**Background**

Builders of mixers, pumps and gearboxes often drive them with a small foot-free electric motor of frame size 71. In wet or dusty rooms, and on drives that jam or reverse often, their customers ask for a compressed-air motor that bolts on in its place. We need that air motor: a mid-price industrial product, about 3,000 a year.

**Goals**

- Give at least 0.5 kW at 3,000 rpm on 7 bar, and run steadily down to 300 rpm.
- Start against 2 N m at 6 bar from any shaft position.
- Run equally in both directions when an outside valve swaps supply and exhaust.
- Stand stalled under full pressure without harm.

**Constraints**

- Supply: filtered, oiled air, 7 bar at most.
- Mounting face to IEC 71 B14: spigot 70 j6 by 2.5 mm, four M6 threads on an 85 mm circle, flange no larger than 105 mm.
- Shaft end: 14 j6 by 30 mm from the mounting face, keyway for a 5 mm wide key, M5 thread in the end.
- Two G1/4 ports on the same side, at least 55 mm apart so that fittings and a muffler clear each other.
- Shaft loads: 400 N sideways at the middle of the shaft end, and 300 N of thrust either way.
- Space: no more than 105 mm behind the mounting face, within a 125 mm square centred on the shaft.
- Mass: 4 kg at most, since one person fits it overhead.
- Surroundings up to 80 °C, damp and dusty. Air must not blow along the shaft into the driven gearbox.

## Design

**What the load asks**

1. **Starting sets the size.** Running needs 500 W / 314 rad/s = 1.6 N m. Starting needs 2 N m at 6 bar. If friction and the worst angle leave 65% of the ideal torque, the motor must sweep 2π × 2 / (0.65 × 600,000) = 32 cm³ a turn.

2. **Sliding vanes.** A turbine needs a reduction gear to reach 3,000 rpm. Five radial pistons of 21 mm bore and stroke sweep enough, but throw, rod, piston and head reach about 70 mm from the shaft, and the space allows 62.5 mm. A vane rotor drives the shaft directly and may stall.

**A chamber that keeps hold of its vanes**

3. **Bore 73 mm, length 24 mm, eccentricity 3.5 mm.** With four vanes the net sweep is about 3.75π × 36.5 × 3.5 × 24 = 36 cm³. A 60 mm bore would need 29 mm of length. Its slots, cut to the same 12 mm root radius, would keep only about 7 mm of vane when 7 mm stands out. Here 13.4 mm of a 20.5 mm vane stays in. The shaft must be central in the flange, so the bore lies 3.5 mm below it.

4. **Four vanes.** Six would start more evenly, but need a third hole across the rotor for their springs. At the same spacing its pins would land on the ramps of the vanes' feet.

5. **Mirror-image ports.** Each G1/4 port feeds a slot in the bore wall, 15 mm wide and 1.8 mm deep. The vane rides on 4.5 mm lands beside it. Below, the bore is closed for 96° about the shaft, more than the 90° vane pitch, so air cannot blow straight through. Above, a 0.05 mm gap between rotor and bore parts supply from exhaust.

**Vanes that seal before the shaft turns**

6. **One spring for two vanes.** At rest nothing throws the vanes out. A spring under each would be worked through 7 mm every turn, 50 times a second. Instead, a spring between two hollow pins pushes two opposite vanes. It shuttles across the rotor and changes length by only 0.4 mm, pressing with about 8 N. The pins stand 0.6 to 1 mm apart, so a stuck vane is driven out by its opposite. The two cross holes are 6.4 mm apart along the shaft and miss each other.

7. **Air under the vanes.** Supply air on the tip can beat 8 N. On each side a drilled passage in the rear plate leads port air to a groove under the vanes. Past the groove, a channel in each vane flank takes over. I estimate 45 N outward against 27 N of slot friction at 6.2 bar, to be tested.

**Hundredths at the ends and the top**

8. **Iron housing, steel rotor.** An aluminium body would save mass, but over 60 K it outgrows a steel rotor by 24 × 0.000011 × 60 = 0.016 mm, a fifth of the 0.075 mm end clearance. Iron nearly follows the steel.

9. **Dowels place the plates.** The 5.5 mm screw holes would let a plate shift 0.25 mm, five times the top gap. Two 5 mm dowels at each face do the locating, and six M5 screws clamp. Air parts the plates with 0.7 × π/4 × 73² = 2.9 kN, about 0.5 kN a screw. Tightening to 9 N m gives about 9 kN each.

10. **Bearings set by measured shims.** A 6203 in front and a 6201 behind sit on pocket floors. Shim rings between shaft shoulders and inner rings are made up to measure, leaving 0.04 mm in front of the rotor and 0.035 mm behind, with the bearings preloaded by 150 N. Fixed shoulders would put the scatter of shaft, bearing and pocket into those gaps. The side load puts 400 × 82.1 / 50.1 = 655 N on the front bearing. Air adds at most about 0.63 kN. The 6203's static rating is about 4.7 kN; turning under 1.28 kN, its dynamic rating of about 9.6 kN gives (9.6 / 1.28)³ = 420 million turns, or 2,300 hours at 3,000 rpm, before thrust.

11. **Shaft in one piece with the rotor, 42CrMo4.** No joint then has to carry the torque, and the seal's track can be hardened. The side load bends the 17 mm journal with 400 × 32 = 12.8 N m, or 27 MPa.

**A standard face over an offset motor**

12. **A separate flange.** Made in one with the drive plate, it would leave 0.8 mm of iron between an M6 mounting hole and a plate screw's counterbore. The separate flange covers those screws, is centred on the drive plate's hub and is held by three M6 screws.

13. **Closed at both ends.** A pressure-type lip seal shuts the front pocket. A threaded cap shuts the rear one, which stays open until the bearing is set.

**Making 3,000 a year**

- Body, both plates, flange: sand-cast iron with 2° draft, then machined. This volume does not call for dies for whole housings. Fitting faces need stock. The dowel holes are reamed in the same set-up as the bore or bearing seat. Body faces and bore and the plates' inner faces are ground; fits are masked from paint.
- Rotor: forged, turned, slotted, cross drilled, hardened at the seal track, ground between centres. The slots run out at both ends.
- Vanes: routed from phenolic laminate already ground to thickness.
- Push pins: cold formed, hardened, ground centreless. Springs: coiled with closed ends.
- Shims: die cut from 0.05 mm polyester film. Cap gasket: die cut from fibre.
- End cap: turned from aluminium bar, hexagon milled.
- Bought: bearings, shim rings, seal, dowels, screws, taper plugs.

**Assembly, front plate first**

1. Press two dowels into the body's front face; add shim, drive plate and screws. Press in the rear dowels.
2. Load springs and pins into the rotor and pass it in. Gauge and fit the front shim rings; press on the bearing.
3. Centre the rotor's tail with a gauge on the rear dowels and check the top gap with a feeler. Slide in the vanes, each with its slot at the top.
4. Add rear shim, rear plate and screws, then the rear shim rings and bearing.
5. Fit seal, gasket, cap and plugs, then the flange and its screws.
6. Oil it, run it both ways and check for leaks.

**Check against the brief**

- 0.5 kW at 3,000 rpm: to be tested. Ideal power at 7 bar is 1.26 kW, so 40% efficiency is enough.
- Steady at 300 rpm: to be tested.
- 2 N m start: to be tested; estimate 2.5 N m with oiled air.
- Both directions: ports, slots and feeds are drawn symmetric; speed and torque each way are to be compared on test.
- Stall: to be tested. No part relies on rotation for cooling.
- 7 bar: to be tested for strength and leaks.
- Mounting face: met, spigot 70 by 2.5 mm, four M6 on 85 mm, flange 102 of 105 mm. The spigot's j6, −0.007 to +0.012 mm, is 0.001 mm narrower than the lathe holds. Every spigot is therefore gauged, which may scrap a few flanges.
- Shaft end: met, 14 j6 by 30 mm, 5 mm keyway, M5 in the end.
- Ports: met, G1/4, 64 mm apart (at least 55).
- 400 N and 300 N: to be tested; I estimate that the rotor stays 0.015 mm clear of the plates under either load alone. The movements from both together, with the air's push, have to be added up against the end and top gaps before release.
- Space: met, 92.5 of 105 mm behind the face and at most 54.8 of 62.5 mm from the shaft toward any side of the square.
- Mass: met by estimate, 3.5 of 4 kg.
- 80 °C, damp and dust: to be tested.
- No air along the shaft: to be tested. Both bearing pockets receive leakage through the end gaps, so the seal matters. At 7 bar it is pushed outward with 0.7 × π/4 × (40² − 17²) = 0.72 kN; its press fit must be shown to hold that, or a lip added in the flange's bore to back it.
- Mid-price: not costed.

Trade-offs I accept:

- The port slots are the narrowest place in the main air path: 27 mm², equal to a 5.9 mm hole.
- The top gap may scatter by about ±0.024 mm, so some motors will need another plate after the feeler check.
- On dry air the start falls to an estimated 1.7 N m and a vane may hang off the bore.
- Only the grip of the inner rings holds the rotor endwise. A coupling must be drawn on by the M5 thread, never driven. The grip at the loosest fit is still to be calculated against 300 N plus the air's push and the preload.
- The rims of rear plate, flange and cap have their edges broken in the lathe or the casting. Other edges on them, such as those of screw notches and counterbores, are still sharp in the model and are left to be broken by hand.

design.py (build123d, millimetres) builds the pieces and their assembly, and ends with product, the parts list, where each made piece names the folder of its shop programs. Its other words: bodies: what moves as one, the first standing still; joins: how the copies of a body hold; joints: a tree, each at 0 in the pose drawn; followers: pushed along until they touch; springs: their two ends; order: each copy with the way it comes from, and how far; show: about six seconds of the product at work; stands: false if it is held, hung or bolted down; mounted: what a wall, door or bench holds; yearly: how many are made in a year; spec: the ratings, loads, sizes and flows of such a product; tolerances: datums, sizes and fits that matter, by piece.

FILE: design.py
"""Reversible four-vane air motor with an IEC 71 B14 face.

Round pieces are built with their axis along Z and the side of the ports toward +Y.
"""
from math import cos, radians, sin, sqrt, tan

from build123d import *


# Threads: major diameter, pitch, tap drill
M5, M6, M8X1 = (5, 0.8, 4.2), (6, 1, 5), (8, 1, 7)
G14 = (13.16, 1.337, 11.8)  # ISO 228 G1/4
CAP_THREAD = (36, 1.5, 34.5)

# Bought parts
FRONT_BEARING, REAR_BEARING = (17, 40, 12), (12, 32, 10)  # 6203 and 6201: bore, outside, width
JOURNAL_FIT, POCKET_PLAY = 0.01, 0.015  # m5 on the shaft, a slip fit (H7) in the plates: about 0.01 of the C3 clearance is left
JOURNAL_BAND, POCKET_BAND = (0.007, 0.015), (0, 0.025)  # m5 and H7, over the bearings' sizes
# Each inner ring is pressed home on DIN 988 shim rings, made up within 0.01 to a bearing that is gauged under 150 N of thrust, so that
# the rotor stands at its end gaps with both outer rings preloaded by that much against their floors.
# The inner rings' grip holds it there: a coupling is drawn on by the tapped end of the shaft, never driven.
SET_T, SET_PLAY, FRONT_SET_D, REAR_SET_D = 1, 0.06, 24, 18  # shim rings: nominal thickness, play on the shaft, outsides
SEAL_W, SEAL_HOLE_D, SEAL_MOUTH_D = 7, 24, 20
SEAL_FIT = 0.1  # the steel case is sold so much over its bore
DOWEL_D, DOWEL_L, DOWEL_OUT = 5.008, 16, 7  # 5 m6
DOWEL_DRILL, DOWEL_HOLE, DOWEL_SLIP_HOLE = 4.8, 4.994, 5.02  # M7 in the body, a slip fit in the plates
FRONT_SCREW, REAR_SCREW, FLANGE_SCREW = (5, 16, 8.5, 5, 4), (5, 12, 8.5, 5, 4), (6, 14, 10, 6, 5)  # thread, length, head, height, key
PLUG_L, PLUG_OUT, PLUG_MOUTH = 8, 1, 0.2  # DIN 906 taper plug

# Body
DROP = 3.5  # body, bore and plates lie this far below the shaft
BODY_D, BODY_L, BODY_EDGE = 102.5, 24, 1
BORE_D = 73
DRAFT, EDGE_R, BLEND_R = 2, 1, 3
BRIDGE_W, BRIDGE_Y, BRIDGE_EDGE_R = 21, 49.7, 1.5
PORT_X, PORT_Y, PORT_FACE_D, PORT_MOUTH = 32, 48.5, 22, 0.8
PORT_TAP, PORT_DRILL, THROAT_D, THROAT_DEPTH = 15.5, 17.5, 9, 36  # 12 of full thread to ISO 1179
KIDNEY_D, KIDNEY_W, KIDNEY_DEPTH = 32, 15, 1.8  # port slots in the bore: their run-out, width and depth
KIDNEY_ARCS = ((-23, 47), (133, 203))  # at full depth; the bore is closed for 96 degrees between their run-outs
KIDNEY_R = (BORE_D - KIDNEY_D) / 2 + KIDNEY_DEPTH
SCREW_R, SCREW_ANGLES = 43, range(0, 360, 60)
SCREW_CLEAR, SCREW_TAP, SCREW_DRILL = 5.5, 8.7, 9.9  # over 2 of iron is left to ports and port slots
DOWEL_R, DOWEL_ANGLES = 44.5, (200, 340)
SHIM_T, SHIM_D, SHIM_BORE = 0.05, 99, BORE_D + 1  # the film stays out of the bore however it lies on the screws
MOUTH = 0.4  # countersink of tapped holes, a side

# Drive plate
PLATE_D, PLATE_T, PLATE_EDGE, HUB_D, HUB_H = 101.6, 17.5, 0.6, 56, 27.5
HUB_PLAY, HUB_BAND = 0.06, (-0.06, -0.03)  # H7/f7 in the flange
FRONT_GRIP, FRONT_SINK_D = 8.5, 11
FRONT_FLOOR, FRONT_RELIEF_D, FRONT_WALL = 6.5, 31, 5
FLANGE_TAP, FLANGE_DRILL = 11.2, 12.8

# Flange: spigot and mounting holes to IEC 71 B14
FLANGE_D, FLANGE_T, SPIGOT_D, SPIGOT_H = 102, 12, 70, 2.5
SPIGOT_BAND = (-0.007, 0.012)  # j6, 0.001 narrower than the lathe holds: every spigot is gauged
MOUNT_R, MOUNT_ANGLES = 42.5, range(45, 360, 90)
FLANGE_SCREW_R, FLANGE_SCREW_ANGLES = 38.5, (74, 210, 330)
FLANGE_GRIP, FLANGE_SINK_D, FLANGE_CLEAR = 4.5, 12, 6.6
UNDERCUT_D, UNDERCUT_DEPTH = 2, 0.9
UNDERCUT_R = (SPIGOT_D + UNDERCUT_D) / 2 + 0.03  # the cutter just misses the spigot

# Rear plate
REAR_D, REAR_T, REAR_EDGE, REAR_GRIP, NOTCH_D = 100, 8.5, 0.5, 4.5, 17
RIBS = ((90, 11, 13), (37, 16, 11), (143, 16, 11))  # angle, width, height
# On each side a plugged passage leads port air to a groove under the vanes: it lifts them on the inlet side and vents them on the other.
FEED_ANGLES, FEED_Z, FEED_BOSS_D = (30, 150), 6, 12.5
FEED_D, FEED_HOLE, FEED_IN, FEED_OUT = 3, 2.5, BORE_D / 2 - 1.5, 19  # passage, and its two holes from the bore's centre
FEED_GROOVE_R, FEED_GROOVE_DEPTH = 17.5, 2
FEED_ARCS = ((-34, 45), (135, 214))  # open to a vane until it has taken up its load
PLUG_TAP, PLUG_DRILL = 10, 12
REAR_HUB_D, REAR_HUB_H = 46, 29
REAR_FLOOR, REAR_SEAT, REAR_RELIEF_D, REAR_WALL = 8.5, REAR_BEARING[2], 25, 3.5

# End cap
CAP_D, CAP_FLANGE, CAP_AF, CAP_HEAD, CAP_EDGE = 43, 2.5, 27, 7, 0.5
CAP_BORE, CAP_FLOOR, CAP_CLEAR = 26, 1, 0.3
RUNOUT_W, RUNOUT_IN_D, RUNOUT_OUT_D = 2.5, 36.5, 33.7  # thread reliefs in the plate and on the cap
GASKET_T, GASKET_SQUEEZED, GASKET_BORE = 0.4, 0.36, 36.2  # 1/64 inch fibre jointing, which gives a tenth under the cap
CAP_L = REAR_HUB_H + GASKET_SQUEEZED - REAR_FLOOR - REAR_BEARING[2] - CAP_CLEAR

# Rotor, in one piece with its shaft: IEC 71 shaft end, keyway to DIN 6885
END_D, END_L = 14, 30
END_BAND = (-0.003, 0.008)  # j6
KEY_W, KEY_DEPTH, KEYWAY_START = 5, 3, 2.5
END_TAP, END_DRILL = 12.5, 15
END_CENTRE_D, TAIL_CENTRE_D = 7.4, 4  # rotor and journals are ground between these 60 degree centres
TRACK_D, TRACK_L = 16.8, 9.5  # the bearing passes over the seal's track without touching it
FRONT_NECK_D, REAR_NECK_D, SHAFT_CLEAR = 19, 16, 1
GROOVE_W, GROOVE_DEPTH = 2, 0.3  # grinding reliefs
TOP_GAP, SLOT_ROOT, SLOT_W = 0.05, 12, 5.1
FRONT_GAP, REAR_GAP = 0.04, 0.035  # the air and a side load both push the rotor toward the drive plate
ROTOR_D, ROTOR_L = BORE_D - 2 * (DROP + TOP_GAP), BODY_L + 2 * SHIM_T - FRONT_GAP - REAR_GAP

# Vanes: 36 cm3 a turn, 3.6 N m at 6.2 bar before losses
VANE_T, VANE_H, VANE_L, TIP_R = 5, 20.5, BODY_L - 0.05, 3
VANE_ANGLES = range(45, 360, 90)  # with the keyway at the top
RAMP_L, RAMP_H = 7, 3.5  # both ends of the foot press the push pin down as the vane slides in
# The working vane leans on its slot's exhaust lip and leaves the slot's play open on the inlet side. From there a channel in
# each flank takes supply air under the vane, in either direction of running. It ends 3 or more inside the lip.
CHANNEL_W, CHANNEL_DEPTH, CHANNEL_H = 3, 0.7, 10

# Push pins: two hollow pins enclose each spring, which presses with 8 to 9 N. They stand 0.6 to 1 apart,
# so a vane that sticks is driven out by the one opposite
PIN_D, PIN_L, PIN_NOSE_R, PIN_EDGE, PIN_BORE, PIN_DEPTH = 4.5, 15.5, 1.5, 0.2, 2.9, 6.5
PIN_HOLE, STAGGER = 4.55, 3.2
SPRING_D, SPRING_WIRE, SPRING_COILS, SPRING_FREE = 2.7, 0.45, 17, 17.7

# Stations along the shaft, from the flange's face
PLATE_AT = -FLANGE_T - PLATE_T
BODY_AT = PLATE_AT - SHIM_T - BODY_L / 2
REAR_AT = BODY_AT - BODY_L / 2 - SHIM_T
ROTOR_FRONT_AT, ROTOR_REAR_AT = PLATE_AT - FRONT_GAP, REAR_AT + REAR_GAP
FRONT_BEARING_AT = PLATE_AT + FRONT_FLOOR
REAR_BEARING_AT = REAR_AT - REAR_FLOOR
FRONT_SHOULDER_AT, REAR_SHOULDER_AT = FRONT_BEARING_AT - SET_T, REAR_BEARING_AT + SET_T
TAIL_AT = REAR_BEARING_AT - REAR_BEARING[2] - 1
AXIS_H = BODY_D / 2 + DROP
UP, DOWN = (Align.CENTER, Align.CENTER, Align.MIN), (Align.CENTER, Align.CENTER, Align.MAX)


def polar(r, angles, y=0):
    return [(r * cos(radians(a)), y + r * sin(radians(a))) for a in angles]


def lean(height):
    """What the castings' draft takes off over a height."""
    return height * tan(radians(DRAFT))


def point(d):
    """Length of a 140 degree drill's point."""
    return d / 2 * tan(radians(20))


def turned(*outline):
    """The solid that an outline of (radius, z) sweeps about Z."""
    with BuildPart() as solid:
        with BuildSketch(Plane.XZ):
            with BuildLine():
                Polyline(*outline, close=True)
            make_face()
        revolve(axis=Axis.Z)
    return solid.part


def ring(bore, outside, width, edge=0):
    with BuildPart() as part:
        Cylinder(outside / 2, width, align=UP)
        Hole(bore / 2)
        if edge:
            chamfer(part.edges().filter_by(GeomType.CIRCLE), edge)
    return part.part


def arc_slot(r, start, end, width):
    """A round-ended slot along an arc about the origin."""
    with BuildSketch(mode=Mode.PRIVATE) as slot:
        with BuildLine(mode=Mode.PRIVATE) as arc:
            CenterArc((0, 0), r, start, end - start)
        SlotArc(arc.edge(), width)
    return slot.sketch


def drilled(d, depth):
    """A drilled hole that runs down from z = 0."""
    return turned((0, 0), (d / 2, 0), (d / 2, -depth), (0, -depth - point(d)))


def tapped(thread, tap_depth, drill_depth, mouth=MOUTH):
    """A countersunk, tapped blind hole that runs down from z = 0."""
    r, core = thread[0] / 2, thread[2] / 2
    return turned((0, 0), (r + mouth, 0), (r, -mouth), (r, -tap_depth), (core, -tap_depth),
                  (core, -drill_depth), (0, -drill_depth - point(2 * core)))


def body_blank(length):
    """The casting's outside: a ring and a bridge for both ports, drafted from the middle."""
    r = BODY_D / 2
    with BuildPart() as blank:
        with BuildSketch(Plane.XZ):
            SlotCenterToCenter(2 * PORT_X, BRIDGE_W)
        extrude(amount=-r)
        split(bisect_by=Plane((0, BRIDGE_Y, 0), z_dir=(0, 1, lean(1))), keep=Keep.BOTTOM)
        fillet(blank.faces().sort_by(Axis.Y)[-1].edges(), BRIDGE_EDGE_R)
        Cone(r + lean(BODY_L), r - lean(BODY_L), 2 * BODY_L)
        ring = blank.faces().filter_by(GeomType.CONE)[0]
        fillet([e for e in ring.edges() if e.bounding_box().min.Y > BLEND_R], BLEND_R)
        Box(2 * BODY_D, 2 * BODY_D, length / 2, align=UP, mode=Mode.INTERSECT)
        mirror(about=Plane.XY)
    return blank.part


def body_edge():
    """The V that breaks the rim's edge at a face and runs on through the bridge's blend."""
    r, z, depth = BODY_D / 2 - lean(BODY_L / 2) - BODY_EDGE, BODY_L / 2, BODY_EDGE + 0.3
    return [(r, z), (r + depth, z - depth), (r + 2 * depth, z)]


def make_body():
    with BuildPart() as body:
        add(body_blank(BODY_L))
        Hole(BORE_D / 2)
        for arc in KIDNEY_ARCS:
            extrude(arc_slot(KIDNEY_R, *arc, KIDNEY_D), amount=KIDNEY_W / 2, both=True, mode=Mode.SUBTRACT)
        with Locations(*[Location((x, PORT_Y, 0), (-90, 0, 0)) for x in (-PORT_X, PORT_X)]):
            Cylinder(PORT_FACE_D / 2, BRIDGE_W, align=UP, mode=Mode.SUBTRACT)
            add(tapped(G14, PORT_TAP, PORT_DRILL, PORT_MOUTH), mode=Mode.SUBTRACT)
            Cylinder(THROAT_D / 2, THROAT_DEPTH, align=DOWN, mode=Mode.SUBTRACT)
        for face in (Plane.XY, Plane.XY.rotated((0, 180, 0))):
            with Locations(face):
                add(turned(*body_edge()), mode=Mode.SUBTRACT)
            with Locations(face.offset(BODY_L / 2)), Locations(*polar(SCREW_R, SCREW_ANGLES)):
                add(tapped(M5, SCREW_TAP, SCREW_DRILL), mode=Mode.SUBTRACT)
        with Locations(*polar(DOWEL_R, DOWEL_ANGLES)):
            Hole(DOWEL_HOLE / 2)
    return body.part


def drive_plate_blank():
    with BuildPart() as blank:
        with Locations((0, -DROP)):
            Cone(PLATE_D / 2 - lean(PLATE_T), PLATE_D / 2, PLATE_T, align=UP)
        fillet(blank.edges().sort_by(Axis.Z)[0], EDGE_R)
    return blank.part


def front_hub():
    r = (HUB_D - HUB_PLAY) / 2
    return [(r - 0.5, HUB_H), (r, HUB_H - 0.5), (r, PLATE_T)]


def front_pocket():
    """Lead-in, seat for seal and bearing, relief for the inner ring, and the shaft's hole."""
    seat, relief, hole = (FRONT_BEARING[1] + POCKET_PLAY) / 2, FRONT_RELIEF_D / 2, (FRONT_NECK_D + SHAFT_CLEAR) / 2
    return [(seat + 0.4, HUB_H), (seat, HUB_H - 1.1), (seat, FRONT_FLOOR), (relief, FRONT_FLOOR),
            (relief, FRONT_WALL), (hole, FRONT_WALL), (hole, 0)]


def make_drive_plate():
    """The inner face lies on z = 0."""
    with BuildPart() as plate:
        add(drive_plate_blank())
        chamfer(plate.edges().sort_by(Axis.Z)[-1], PLATE_EDGE)
        add(turned((0, HUB_H), *front_hub(), (0, PLATE_T)))
        add(turned((0, HUB_H), *front_pocket(), (0, 0)), mode=Mode.SUBTRACT)
        with Locations((0, 0, PLATE_T)):
            with Locations(*polar(SCREW_R, SCREW_ANGLES, -DROP)):
                CounterBoreHole(SCREW_CLEAR / 2, FRONT_SINK_D / 2, PLATE_T - FRONT_GRIP)
            with Locations(*polar(DOWEL_R, DOWEL_ANGLES, -DROP)):
                Hole(DOWEL_SLIP_HOLE / 2)
            with Locations(*polar(FLANGE_SCREW_R, FLANGE_SCREW_ANGLES)):
                add(tapped(M6, FLANGE_TAP, FLANGE_DRILL), mode=Mode.SUBTRACT)
    return plate.part


def flange_face():
    r, spigot = FLANGE_D / 2, SPIGOT_D / 2
    return [(spigot - 0.7, SPIGOT_H), (spigot, SPIGOT_H - 0.7), (spigot, 0), (r - 1, 0), (r, -1)]


def flange_bore():
    r = HUB_D / 2
    return [(r + 0.3, SPIGOT_H), (r, SPIGOT_H - 0.3), (r, 1 - FLANGE_T), (r + 1, -FLANGE_T)]


def make_flange():
    """The mounting face lies on z = 0."""
    rim = FLANGE_D / 2 - lean(FLANGE_T)
    with BuildPart() as flange:
        add(turned(*flange_face(), (rim, PLATE_EDGE - FLANGE_T), (rim - PLATE_EDGE, -FLANGE_T), *flange_bore()[::-1]))
        with Locations((0, 0, UNDERCUT_D / 2 - UNDERCUT_DEPTH)):
            Torus(UNDERCUT_R, UNDERCUT_D / 2, mode=Mode.SUBTRACT)
        with Locations(*polar(MOUNT_R, MOUNT_ANGLES)):
            CounterSinkHole(M6[0] / 2, M6[0] / 2 + MOUTH, counter_sink_angle=90)
        with Locations((0, 0, SPIGOT_H)), Locations(*polar(FLANGE_SCREW_R, FLANGE_SCREW_ANGLES)):
            CounterBoreHole(FLANGE_CLEAR / 2, FLANGE_SINK_D / 2, SPIGOT_H + FLANGE_T - FLANGE_GRIP)
    return flange.part


def rib_limit():
    """Ribs and bosses stand on the rear plate's back and end just inside its rim."""
    r, foot = REAR_D / 2 - 0.3, REAR_T - EDGE_R
    return turned((0, foot), (r - lean(foot), foot), (r - lean(REAR_HUB_H), REAR_HUB_H), (0, REAR_HUB_H)).moved(Pos(0, -DROP))


def rear_plate_blank():
    with BuildPart() as blank:
        with Locations((0, -DROP)):
            Cone(REAR_D / 2, REAR_D / 2 - lean(REAR_T), REAR_T, align=UP)
        fillet(blank.edges().sort_by(Axis.Z)[-1], EDGE_R)
        with BuildPart():
            for angle, width, height in RIBS:
                with BuildPart():
                    with BuildSketch(Plane.XY.offset(REAR_T - EDGE_R)), Locations(Location((0, -DROP), angle)):
                        Rectangle(REAR_D / 2, width, align=(Align.MIN, Align.CENTER))
                    extrude(amount=height - REAR_T + EDGE_R, taper=5)
                    add(rib_limit(), mode=Mode.INTERSECT)
                    fillet(faces().sort_by(Axis.Z)[-1].edges(), EDGE_R)
            with Locations(*feed_mouths()):
                Cylinder(FEED_BOSS_D / 2, REAR_D / 2 - FEED_OUT, align=DOWN)
            add(rib_limit(), mode=Mode.INTERSECT)
        hub = REAR_HUB_D / 2 + lean(REAR_HUB_H - REAR_T)
        with BuildSketch(Plane.XZ):
            Polygon((0, REAR_T - 1), (hub + 2 * BLEND_R, REAR_T - 1), (hub + 2 * BLEND_R, REAR_T), (hub, REAR_T),
                    (REAR_HUB_D / 2, REAR_HUB_H), (0, REAR_HUB_H), align=None)
            fillet(vertices().sort_by_distance((hub, REAR_T))[0], BLEND_R)
        revolve(axis=Axis.Z)
    return blank.part


def rear_pocket(thread_d):
    """The cap's thread, the bearing's seat, relief for the inner ring, and the shaft's hole."""
    thread, seat, relief, hole = thread_d / 2, (REAR_BEARING[1] + POCKET_PLAY) / 2, REAR_RELIEF_D / 2, (REAR_NECK_D + SHAFT_CLEAR) / 2
    mouth, step = CAP_THREAD[0] / 2 + MOUTH, REAR_FLOOR + REAR_SEAT
    return [(mouth, REAR_HUB_H), (thread, REAR_HUB_H - mouth + thread), (thread, step), (seat + 0.5, step), (seat, step - 0.5),
            (seat, REAR_FLOOR), (relief, REAR_FLOOR), (relief, REAR_WALL), (hole, REAR_WALL), (hole, 0)]


def feed_mouths():
    """Where the two passages enter the rear plate's rim, with Z outward."""
    return [Plane((x, y - DROP, FEED_Z), x_dir=(0, 0, 1), z_dir=(x, y, 0)) for x, y in polar(REAR_D / 2, FEED_ANGLES)]


def feed_holes():
    """In the inner face: from the chamber into each passage, and from there into its groove."""
    return polar(FEED_IN, FEED_ANGLES, -DROP) + polar(FEED_OUT, FEED_ANGLES, -DROP)


def make_rear_plate():
    """The inner face lies on z = 0."""
    with BuildPart() as plate:
        add(rear_plate_blank())
        chamfer(plate.edges().sort_by(Axis.Z)[0], REAR_EDGE)
        add(turned((0, REAR_HUB_H), *rear_pocket(CAP_THREAD[0]), (0, 0)), mode=Mode.SUBTRACT)
        with Locations((0, 0, REAR_FLOOR + REAR_SEAT)):
            Cylinder(RUNOUT_IN_D / 2, RUNOUT_W, align=UP, mode=Mode.SUBTRACT)
        with Locations((0, 0, REAR_HUB_H)):
            with Locations(*polar(SCREW_R, SCREW_ANGLES, -DROP)):
                CounterBoreHole(SCREW_CLEAR / 2, NOTCH_D / 2, REAR_HUB_H - REAR_GRIP)
            with Locations(*polar(DOWEL_R, DOWEL_ANGLES, -DROP)):
                Hole(DOWEL_SLIP_HOLE / 2)
        with Locations(*feed_mouths()):
            add(tapped(M8X1, PLUG_TAP, PLUG_DRILL, PLUG_MOUTH), mode=Mode.SUBTRACT)
            add(drilled(FEED_D, REAR_D / 2 - FEED_OUT), mode=Mode.SUBTRACT)
        with Locations(*[Location((x, y, 0), (180, 0, 0)) for x, y in feed_holes()]):
            add(drilled(FEED_HOLE, FEED_Z), mode=Mode.SUBTRACT)
        for arc in FEED_ARCS:
            extrude(arc_slot(FEED_GROOVE_R, *arc, FEED_D), amount=FEED_GROOVE_DEPTH, mode=Mode.SUBTRACT)
    return plate.part


def shaft_front():
    """Shaft end, seal track, front journal and neck, up to the rotor's face."""
    end, track, journal, neck = END_D / 2, TRACK_D / 2, (FRONT_BEARING[0] + JOURNAL_FIT) / 2, FRONT_NECK_D / 2
    return [(end - 1, END_L), (end, END_L - 1), (end, 0), (track - 0.4, 0), (track, -1), (track, -TRACK_L), (journal, -TRACK_L - 0.5),
            (journal, FRONT_SHOULDER_AT), (neck, FRONT_SHOULDER_AT), (neck, ROTOR_FRONT_AT)]


def shaft_rear():
    """Rear journal and neck, up to the rotor's face."""
    journal, neck = (REAR_BEARING[0] + JOURNAL_FIT) / 2, REAR_NECK_D / 2
    return [(journal - 0.5, TAIL_AT), (journal, TAIL_AT + 1), (journal, REAR_SHOULDER_AT), (neck, REAR_SHOULDER_AT), (neck, ROTOR_REAR_AT)]


def shaft_reliefs():
    """Diameter and middle of the groove that ends each journal."""
    return [(FRONT_BEARING[0] - 2 * GROOVE_DEPTH, FRONT_SHOULDER_AT + GROOVE_W / 2),
            (REAR_BEARING[0] - 2 * GROOVE_DEPTH, REAR_SHOULDER_AT - GROOVE_W / 2)]


def cross_holes():
    """Angle and offset along the shaft of the two pin holes, which pass each other."""
    return list(zip(VANE_ANGLES, (STAGGER, -STAGGER)))

def make_rotor():
    """The shoulder of the shaft end lies on z = 0; the slots lie along X and Y, with the keyway between them."""
    r, end, tail = ROTOR_D / 2, END_CENTRE_D / 2, TAIL_CENTRE_D / 2
    with BuildPart() as rotor:
        add(turned((0, END_L - end * sqrt(3)), (end, END_L), *shaft_front(), (r, ROTOR_FRONT_AT),
                   (r, ROTOR_REAR_AT), *shaft_rear()[::-1], (tail, TAIL_AT), (0, TAIL_AT + tail * sqrt(3))))
        for d, z in shaft_reliefs():
            with Locations((0, 0, z - GROOVE_W / 2)):
                add(ring(d, ROTOR_D, GROOVE_W), mode=Mode.SUBTRACT)
        with Locations((0, 0, ROTOR_REAR_AT)), PolarLocations(SLOT_ROOT, len(VANE_ANGLES)):  # the lips are stoned round
            Box(r, SLOT_W, ROTOR_L, align=(Align.MIN, Align.CENTER, Align.MIN), mode=Mode.SUBTRACT)
        for angle, z in cross_holes():
            with Locations(Location((0, 0, BODY_AT + z), (0, 0, angle - VANE_ANGLES[0]))):
                Cylinder(PIN_HOLE / 2, ROTOR_D, rotation=(0, 90, 0), mode=Mode.SUBTRACT)
        with BuildSketch(Plane.XZ.rotated((0, 0, -VANE_ANGLES[0])).offset(KEY_DEPTH - END_D / 2)), Locations((0, KEYWAY_START + END_L)):
            SlotOverall(2 * END_L, KEY_W, rotation=90)
        extrude(amount=-KEY_W, mode=Mode.SUBTRACT)
        with Locations((0, 0, END_L)):
            add(tapped(M5, END_TAP, END_DRILL), mode=Mode.SUBTRACT)
    return rotor.part


def vane_outline():
    """Round the vane's flank from the tip, as (x, z)."""
    end = VANE_L / 2
    return [(VANE_H, end), (VANE_H, -end), (RAMP_H, -end), (0, RAMP_L - end), (0, end - RAMP_L), (RAMP_H, end)]


def make_vane():
    """The foot lies on x = 0."""
    with BuildPart() as vane:
        with BuildSketch(Plane.XZ):
            Polygon(*vane_outline()[::-1], align=None)
        extrude(amount=VANE_T / 2, both=True)
        with BuildSketch():
            SlotOverall(2 * VANE_H, 2 * TIP_R)
        extrude(amount=VANE_L, both=True, mode=Mode.INTERSECT)
        for side in (1, -1):
            with BuildSketch(Plane.XZ.offset(side * VANE_T / 2)):
                SlotOverall(2 * CHANNEL_H, CHANNEL_W)
            extrude(amount=-side * CHANNEL_DEPTH, mode=Mode.SUBTRACT)
    return vane.part


def vane_foot(angle):
    """How far the foot of the vane at this angle is from the shaft's axis, with its tip on the bore."""
    a = radians(angle)
    return sqrt((BORE_D / 2 - TIP_R) ** 2 - (DROP * cos(a)) ** 2) - DROP * sin(a) + TIP_R - VANE_H


def spring_seat(angle):
    """How far the floor of that vane's push pin is from the shaft's axis."""
    return vane_foot(angle) - PIN_L + PIN_DEPTH


SPRING_L = spring_seat(VANE_ANGLES[0]) + spring_seat(VANE_ANGLES[2])


def make_push_pin():
    """The spring bears on z = 0."""
    with BuildPart() as pin:
        with Locations((0, 0, -PIN_DEPTH)):
            Cylinder(PIN_D / 2, PIN_L, align=UP)
        fillet(pin.edges().sort_by(Axis.Z)[-1], PIN_NOSE_R)
        chamfer(pin.edges().sort_by(Axis.Z)[0], PIN_EDGE)
        Cylinder(PIN_BORE / 2, PIN_DEPTH, align=DOWN, mode=Mode.SUBTRACT)
    return pin.part


def make_spring():
    return ring(SPRING_D - 2 * SPRING_WIRE, SPRING_D, SPRING_L)


def make_shim():
    with BuildPart() as shim:
        with BuildSketch():
            Circle(SHIM_D / 2)
            Circle(SHIM_BORE / 2, mode=Mode.SUBTRACT)
            with Locations(*polar(SCREW_R, SCREW_ANGLES), *polar(DOWEL_R, DOWEL_ANGLES)):
                Circle(SCREW_CLEAR / 2, mode=Mode.SUBTRACT)
        extrude(amount=SHIM_T)
    return shim.part


def make_cap_gasket():
    return ring(GASKET_BORE, CAP_D, GASKET_T)


def cap_outline():
    """Threaded nose and flange."""
    r, rim = CAP_THREAD[0] / 2, CAP_D / 2
    return [(r - 1.2, -CAP_L), (r, 1.2 - CAP_L), (r, 0), (rim - CAP_EDGE, 0), (rim, CAP_EDGE),
            (rim, CAP_FLANGE - CAP_EDGE), (rim - CAP_EDGE, CAP_FLANGE)]


def make_end_cap():
    """The flange bears on z = 0; a short collar centres the gasket, and the nose stays clear of the bearing."""
    with BuildPart() as cap:
        add(turned((0, -CAP_FLOOR), (CAP_BORE / 2, -CAP_FLOOR), (CAP_BORE / 2, -CAP_L), *cap_outline(), (0, CAP_FLANGE)))
        with BuildSketch(Plane.XY.offset(CAP_FLANGE)):
            RegularPolygon(CAP_AF / 2, 6, major_radius=False)
        extrude(amount=CAP_HEAD)
        chamfer(cap.faces().sort_by(Axis.Z)[-1].edges(), CAP_EDGE)
        with Locations((0, 0, -GASKET_SQUEEZED - RUNOUT_W)):
            add(ring(RUNOUT_OUT_D, CAP_D, RUNOUT_W), mode=Mode.SUBTRACT)
    return cap.part


def make_inner_ring(bore, outside, width):
    return ring(bore, bore + 0.32 * (outside - bore), width, 0.3)


def make_outer_ring(bore, outside, width):
    return ring(bore + 0.32 * (outside - bore) + 0.6, outside, width, 0.3)


def make_shim_ring(bearing, outside):
    return ring(bearing[0] + SET_PLAY, outside, SET_T)


def make_seal_case():
    """The seal's steel cup, closed side out on z = 0."""
    hole, out = SEAL_HOLE_D / 2, (FRONT_BEARING[1] + SEAL_FIT) / 2
    return turned((hole, 0), (out - 0.4, 0), (out, -0.4), (out, 0.7 - SEAL_W), (out - 0.4, -SEAL_W), (out - 1, -SEAL_W), (out - 1, -1), (hole, -1))


def make_seal_lip():
    """The rubber that is bonded into the cup; its lip points at the bearing."""
    r, mouth, hole = TRACK_D / 2, SEAL_MOUTH_D / 2, SEAL_HOLE_D / 2
    return turned((mouth, 0), (hole, 0), (hole, -1), (hole + 2, -1), (hole + 2, -2), (r + 2.5, -3.5), (r + 2.5, 0.4 - SEAL_W),
                  (mouth, 0.4 - SEAL_W), (r, 2 - SEAL_W), (mouth, -2))


def make_screw(d, length, head_d, head_h, key):
    """A socket screw whose head bears on z = 0."""
    with BuildPart() as screw:
        Cylinder(head_d / 2, head_h, align=UP)
        chamfer(screw.edges().sort_by(Axis.Z)[-1], d / 12)
        with BuildSketch(Plane.XY.offset(head_h)):
            RegularPolygon(key / 2, 6, major_radius=False)
        extrude(amount=-0.55 * head_h, mode=Mode.SUBTRACT)
        add(turned((0, 0), (d / 2, 0), (d / 2, 0.6 - length), (d / 2 - 0.6, -length), (0, -length)))
    return screw.part


def make_plug():
    r, taper = M8X1[0] / 2, PLUG_L / 64  # the thread tapers 1:16
    with BuildPart() as plug:
        Cone(r - taper, r + taper, PLUG_L, align=DOWN)
        chamfer(plug.edges().filter_by(GeomType.CIRCLE), 0.6)
        with BuildSketch():
            RegularPolygon(2, 6, major_radius=False)
        extrude(amount=-4, mode=Mode.SUBTRACT)
    return plug.part


def make_dowel():
    with BuildPart() as dowel:
        Cylinder(DOWEL_D / 2, DOWEL_L, align=UP)
        chamfer(dowel.edges().filter_by(GeomType.CIRCLE), 0.25)
    return dowel.part


def at(station, x=0, y=0, back=False):
    """A place on the motor, with Z along the shaft or against it."""
    return Location(Plane.YZ) * Location((x, y + AXIS_H, station), (0, 180 * back, 0))


def radial(angle, r, offset=0):
    """A place in the rotor, with Z outward along a slot."""
    return at(BODY_AT + offset) * Rot(0, 0, angle) * Location((r, 0, 0), (0, 90, 0))


def spot(place):
    return [round(v, 3) for v in place.position]


PIN_PLACES = [radial(a, spring_seat(a), z) for a, z in zip(VANE_ANGLES, 2 * (STAGGER, -STAGGER))]
SCREWS, DOWELS = polar(SCREW_R, SCREW_ANGLES, -DROP), polar(DOWEL_R, DOWEL_ANGLES, -DROP)

if __name__ == "__main__":
    vane, shim, dowel, pin = make_vane(), make_shim(), make_dowel(), make_push_pin()
    assembly = Compound(children=[
        at(BODY_AT, y=-DROP) * make_body(),  # Body-1
        at(PLATE_AT) * make_drive_plate(),  # Drive plate-1
        at(0) * make_flange(),  # Flange-1
        at(REAR_AT, back=True) * make_rear_plate(),  # Rear plate-1
        *[at(z, y=-DROP) * shim for z in (PLATE_AT - SHIM_T, REAR_AT)],  # Shim
        at(0) * Rot(0, 0, VANE_ANGLES[0]) * make_rotor(),  # Rotor-1
        *[at(BODY_AT) * Rot(0, 0, a) * Pos(vane_foot(a), 0, 0) * vane for a in VANE_ANGLES],  # Vane
        *[place * pin for place in PIN_PLACES],  # Push pin
        *[radial(a, spring_seat(a) - SPRING_L, z) * make_spring() for a, z in cross_holes()],  # Spring
        at(FRONT_SHOULDER_AT) * make_shim_ring(FRONT_BEARING, FRONT_SET_D),  # Front shim ring-1
        at(REAR_SHOULDER_AT, back=True) * make_shim_ring(REAR_BEARING, REAR_SET_D),  # Rear shim ring-1
        at(FRONT_BEARING_AT) * make_inner_ring(*FRONT_BEARING),  # Front bearing inner-1
        at(FRONT_BEARING_AT) * make_outer_ring(*FRONT_BEARING),  # Front bearing outer-1
        at(REAR_BEARING_AT, back=True) * make_inner_ring(*REAR_BEARING),  # Rear bearing inner-1
        at(REAR_BEARING_AT, back=True) * make_outer_ring(*REAR_BEARING),  # Rear bearing outer-1
        at(PLATE_AT + HUB_H) * make_seal_case(),  # Shaft seal case-1
        at(PLATE_AT + HUB_H) * make_seal_lip(),  # Shaft seal lip-1
        at(REAR_AT - REAR_HUB_H, back=True) * make_cap_gasket(),  # Cap gasket-1
        at(REAR_AT - REAR_HUB_H - GASKET_SQUEEZED, back=True) * Rot(0, 0, 30) * make_end_cap(),  # End cap-1
        *[at(REAR_AT, back=True) * mouth.offset(PLUG_OUT).location * make_plug() for mouth in feed_mouths()],  # Plug
        *[at(z, *p) * dowel for z in (PLATE_AT + DOWEL_OUT - DOWEL_L, REAR_AT - DOWEL_OUT) for p in DOWELS],  # Dowel
        *[at(PLATE_AT + FRONT_GRIP, *p) * make_screw(*FRONT_SCREW) for p in SCREWS],  # Front screw
        *[at(REAR_AT - REAR_GRIP, *p, back=True) * make_screw(*REAR_SCREW) for p in SCREWS],  # Rear screw
        *[at(FLANGE_GRIP - FLANGE_T, *p) * make_screw(*FLANGE_SCREW) for p in polar(FLANGE_SCREW_R, FLANGE_SCREW_ANGLES)],  # Flange screw
    ])


def copies(name, *numbers):
    return [f"{name}-{n}" for n in numbers]


def put(names, way, travel=60):
    return {"put": names, "from": way, "travel": travel}


def fit(d, z, band, over=0):
    """A round face that is drawn so much over its nominal size d, and held to the band of its fit."""
    return {"at": [0, -(d + over) / 2, z], "size": [round(limit - over, 3) for limit in band]}


BEARING = "deep groove ball bearing {}-2Z C3, shielded and greased"
SEAL = "rotary shaft seal 17 x 40 x 7, type B, steel case with a bonded FKM pressure lip"
FRONT, BACK = [1, 0, 0], [-1, 0, 0]
OUTWARD = {n: [0, *xy] for n, xy in enumerate(polar(1, VANE_ANGLES), 1)}
STROKE = {n: [vane_foot(90) - vane_foot(a), vane_foot(270) - vane_foot(a)] for n, a in enumerate(VANE_ANGLES, 1)}
FRONT_POCKET = fit(FRONT_BEARING[1], FRONT_FLOOR + FRONT_BEARING[2] / 2, POCKET_BAND, POCKET_PLAY)
REAR_POCKET = fit(REAR_BEARING[1], REAR_FLOOR + REAR_SEAT / 2, POCKET_BAND, POCKET_PLAY)

product = {
    "name": "Reversible vane air motor, IEC 71 face mount",
    "yearly": 3000,
    "pieces": {
        "Body": {"folder": "body", "material": "cast iron", "finish": "#a9abb0 paint"},
        "Drive plate": {"folder": "drive_plate", "material": "cast iron", "finish": "#a9abb0 paint"},
        "Flange": {"folder": "flange", "material": "cast iron", "finish": "bright steel"},  # bright turned iron with a painted rim
        "Rear plate": {"folder": "rear_plate", "material": "cast iron", "finish": "#a9abb0 paint",
                       "threads": [{"male": False, "d": CAP_THREAD[0], "pitch": CAP_THREAD[1], "from": [0, 0, REAR_HUB_H], "to": [0, 0, REAR_FLOOR + REAR_SEAT + RUNOUT_W]}]},
        "End cap": {"folder": "end_cap", "material": "aluminium 6061-T6", "finish": "aluminium",  # takes threadlocker
                    "threads": [{"male": True, "d": CAP_THREAD[0], "pitch": CAP_THREAD[1], "from": [0, 0, -GASKET_SQUEEZED - RUNOUT_W], "to": [0, 0, -CAP_L]}]},
        "Rotor": {"folder": "rotor", "material": "alloy steel 42CrMo4", "finish": "bright steel"},
        "Vane": {"folder": "vane", "material": "phenolic laminate", "finish": "#7a4a22 plastic"},
        "Push pin": {"folder": "push_pin", "material": "bolt steel 23MnB4", "finish": "ground steel"},
        "Spring": {"folder": "spring", "material": "spring steel", "finish": "bright steel"},
        "Shim": {"folder": "shim", "material": "PET", "finish": "#55575c plastic"},
        "Cap gasket": {"folder": "cap_gasket", "material": "card", "finish": "#7d3b2c plastic"},  # oil-proof fibre jointing
        "Front bearing inner": {"bought": BEARING.format(6203), "material": "bearing steel 100Cr6", "finish": "ground steel", "grams": 22},
        "Front bearing outer": {"bought": BEARING.format(6203), "material": "bearing steel 100Cr6", "finish": "ground steel", "grams": 45},
        "Rear bearing inner": {"bought": BEARING.format(6201), "material": "bearing steel 100Cr6", "finish": "ground steel", "grams": 12},
        "Rear bearing outer": {"bought": BEARING.format(6201), "material": "bearing steel 100Cr6", "finish": "ground steel", "grams": 25},
        "Front shim ring": {"bought": "shim ring 17 x 24 x 1, steel, DIN 988", "material": "steel strip, cold rolled", "finish": "steel", "grams": 1.8},
        "Rear shim ring": {"bought": "shim ring 12 x 18 x 1, steel, DIN 988", "material": "steel strip, cold rolled", "finish": "steel", "grams": 1.1},
        "Shaft seal case": {"bought": SEAL, "material": "steel DC01", "finish": "brass", "grams": 11},  # a brass-coloured coat on steel
        "Shaft seal lip": {"bought": SEAL, "material": "rubber FKM", "finish": "black rubber", "grams": 2},
        "Dowel": {"bought": "hardened dowel pin 5 m6 x 16, steel, ISO 8734", "material": "hardened steel, 60 HRC", "finish": "ground steel", "grams": 2.5},
        "Plug": {"bought": "taper screw plug DIN906 M8x1, steel, hexagon socket 4", "material": "mild steel S235", "finish": "zinc steel", "grams": 2.5,
                 "threads": [{"male": True, "d": M8X1[0], "pitch": M8X1[1], "taper": "1:16", "from": [0, 0, 0], "to": [0, 0, -PLUG_L]}]},
        "Front screw": {"bought": "ISO4762 M5x16 12.9", "finish": "blackened steel"},  # the plate screws are tightened to 9 N m
        "Rear screw": {"bought": "ISO4762 M5x12 12.9", "finish": "zinc flake steel"},
        "Flange screw": {"bought": "ISO4762 M6x14", "finish": "blackened steel"},
    },
    "bodies": {
        "housing": ["Body-1"],
        "rotor": ["Rotor-1", "Front shim ring-1", "Rear shim ring-1", "Front bearing inner-1", "Rear bearing inner-1", "Spring-1", "Spring-2"],
        **{f"vane {n}": [f"Vane-{n}"] for n in OUTWARD},
        **{f"pin {n}": [f"Push pin-{n}"] for n in OUTWARD},
    },
    "joins": [
        ["Front bearing inner-1", "Rotor-1", "press"],
        ["Rear bearing inner-1", "Rotor-1", "press"],
        ["Shaft seal case-1", "Drive plate-1", "press"],
        *[[dowel, "Body-1", "press"] for dowel in copies("Dowel", 1, 2, 3, 4)],
    ],
    "joints": [
        {"name": "spin", "type": "hinge", "on": "housing", "moves": "rotor", "at": spot(at(BODY_AT)), "axis": FRONT},
        *[{"name": f"{kind} {n}", "type": "slide", "on": "rotor", "moves": f"{kind} {n}", "at": spot(PIN_PLACES[n - 1]), "axis": OUTWARD[n], "range": STROKE[n]}
          for kind in ("vane", "pin") for n in OUTWARD],
    ],
    "followers": [
        *[{"joint": f"vane {n}", "between": [f"Vane-{n}", "Body-1"], "toward": 1} for n in OUTWARD],
        *[{"joint": f"pin {n}", "between": [f"Push pin-{n}", f"Vane-{n}"], "toward": 1} for n in OUTWARD],
    ],
    "springs": [{"copy": f"Spring-{n}", "from": [f"pin {n + 2}", spot(PIN_PLACES[n + 1])], "to": [f"pin {n}", spot(PIN_PLACES[n - 1])]} for n in (1, 2)],
    "order": [
        {"put": ["Body-1"]},
        put(copies("Dowel", 1, 2), FRONT),  # the dowels place each shim and plate before its screws go in
        put(["Shim-1"], FRONT),
        put(["Drive plate-1"], FRONT),
        put(copies("Front screw", *range(1, 7)), FRONT),
        put(copies("Dowel", 3, 4), BACK),
        {"group": "rotor", "steps": [
            {"put": ["Rotor-1"]},
            *[put([f"{name}-{n}"], OUTWARD[n]) for name, numbers in (("Spring", (1, 2)), ("Push pin", OUTWARD)) for n in numbers],
        ]},
        put(["@rotor"], BACK, 110),
        put(["Front shim ring-1"], FRONT),
        put(["Front bearing inner-1", "Front bearing outer-1"], FRONT),
        *[put([f"Vane-{n}"], BACK) for n in OUTWARD],  # each goes in with its slot turned to the top
        put(["Shim-2"], BACK),
        put(["Rear plate-1"], BACK),
        put(copies("Rear screw", *range(1, 7)), BACK),
        put(["Rear shim ring-1"], BACK),
        put(["Rear bearing inner-1", "Rear bearing outer-1"], BACK),
        put(["Shaft seal case-1", "Shaft seal lip-1"], FRONT),  # over a sleeve that covers keyway and shoulder
        put(["Cap gasket-1"], BACK),
        put(["End cap-1"], BACK),
        *[put([f"Plug-{n}"], [0, -x, y]) for n, (x, y) in enumerate(polar(1, FEED_ANGLES), 1)],
        put(["Flange-1"], FRONT),
        put(copies("Flange screw", 1, 2, 3), FRONT),
    ],
    # The shim rings only share out the end clearance: the lengths of body and rotor make it, and bore, rim and dowel holes the top gap
    "tolerances": {
        "Body": {"datums": [[0, -SCREW_R, -BODY_L / 2], [0, -BORE_D / 2, 0], [*polar(DOWEL_R, DOWEL_ANGLES)[0], 0]],
                 "features": [{"at": [0, -SCREW_R, BODY_L / 2], "place": 0.01}, {"at": [0, -BORE_D / 2, 0], "size": "JS6"},
                              *[{"at": [*p, 0], "size": "JS7", "position": 0.02} for p in polar(DOWEL_R, DOWEL_ANGLES)]]},
        "Rotor": {"datums": [[(FRONT_BEARING[0] + JOURNAL_FIT) / 2, 0, FRONT_BEARING_AT + FRONT_BEARING[2] / 2], [SLOT_ROOT, SLOT_ROOT, ROTOR_FRONT_AT]],
                  "features": [{"at": [SLOT_ROOT, SLOT_ROOT, ROTOR_REAR_AT], "place": 0.01}, {"at": [*polar(ROTOR_D / 2, VANE_ANGLES)[0], BODY_AT], "size": "js6"},
                               fit(FRONT_BEARING[0], FRONT_BEARING_AT + FRONT_BEARING[2] / 2, JOURNAL_BAND, JOURNAL_FIT),
                               fit(REAR_BEARING[0], REAR_BEARING_AT - REAR_BEARING[2] / 2, JOURNAL_BAND, JOURNAL_FIT),
                               fit(END_D, END_L / 2, END_BAND)]},
        "Drive plate": {"datums": [[0, -SCREW_R, 0], FRONT_POCKET["at"], [*DOWELS[0], PLATE_T / 2]],
                        "features": [{**FRONT_POCKET, "position": 0.02}, fit(HUB_D, (PLATE_T + HUB_H) / 2, HUB_BAND, -HUB_PLAY)]},
        "Rear plate": {"datums": [[0, -SCREW_R, 0], REAR_POCKET["at"], [*DOWELS[0], REAR_T / 2]], "features": [REAR_POCKET]},
        "Flange": {"features": [fit(SPIGOT_D, SPIGOT_H / 2, SPIGOT_BAND)]},
    },
    "show": [{"move": {"spin": 1080}, "seconds": 3.5, "steady": True}, {"move": {"spin": 0}, "seconds": 3.5, "steady": True}],
    "stands": False,
    "mounted": ["Flange-1"],
    "spec": {
        "mates": [["Body-1", "G1/4"], ["Flange-1", f"PCD {2 * MOUNT_R:g}"], ["Flange-1", "M6"], ["Rotor-1", "M5"]],
        "loads": [{"in": "Body-1", "bar": 7}, {"joint": "spin", "newton_metres": 4.2},
                  {"on": "Rotor-1", "newtons": 400, "way": [0, 0, -1], "at": spot(at(END_L / 2))}],
        "flows": [{"of": "air", "bar": 7, "bore": bore, "in": spot(at(BODY_AT, side * PORT_X, PORT_Y - DROP - 3)), "out": spot(at(station, side * x, y))}
                  for bore, station, x, y in ((6, BODY_AT, BORE_D / 2 - 1, -DROP), (1.5, REAR_AT - 1, FEED_GROOVE_R, 0)) for side in (-1, 1)],
    },
}
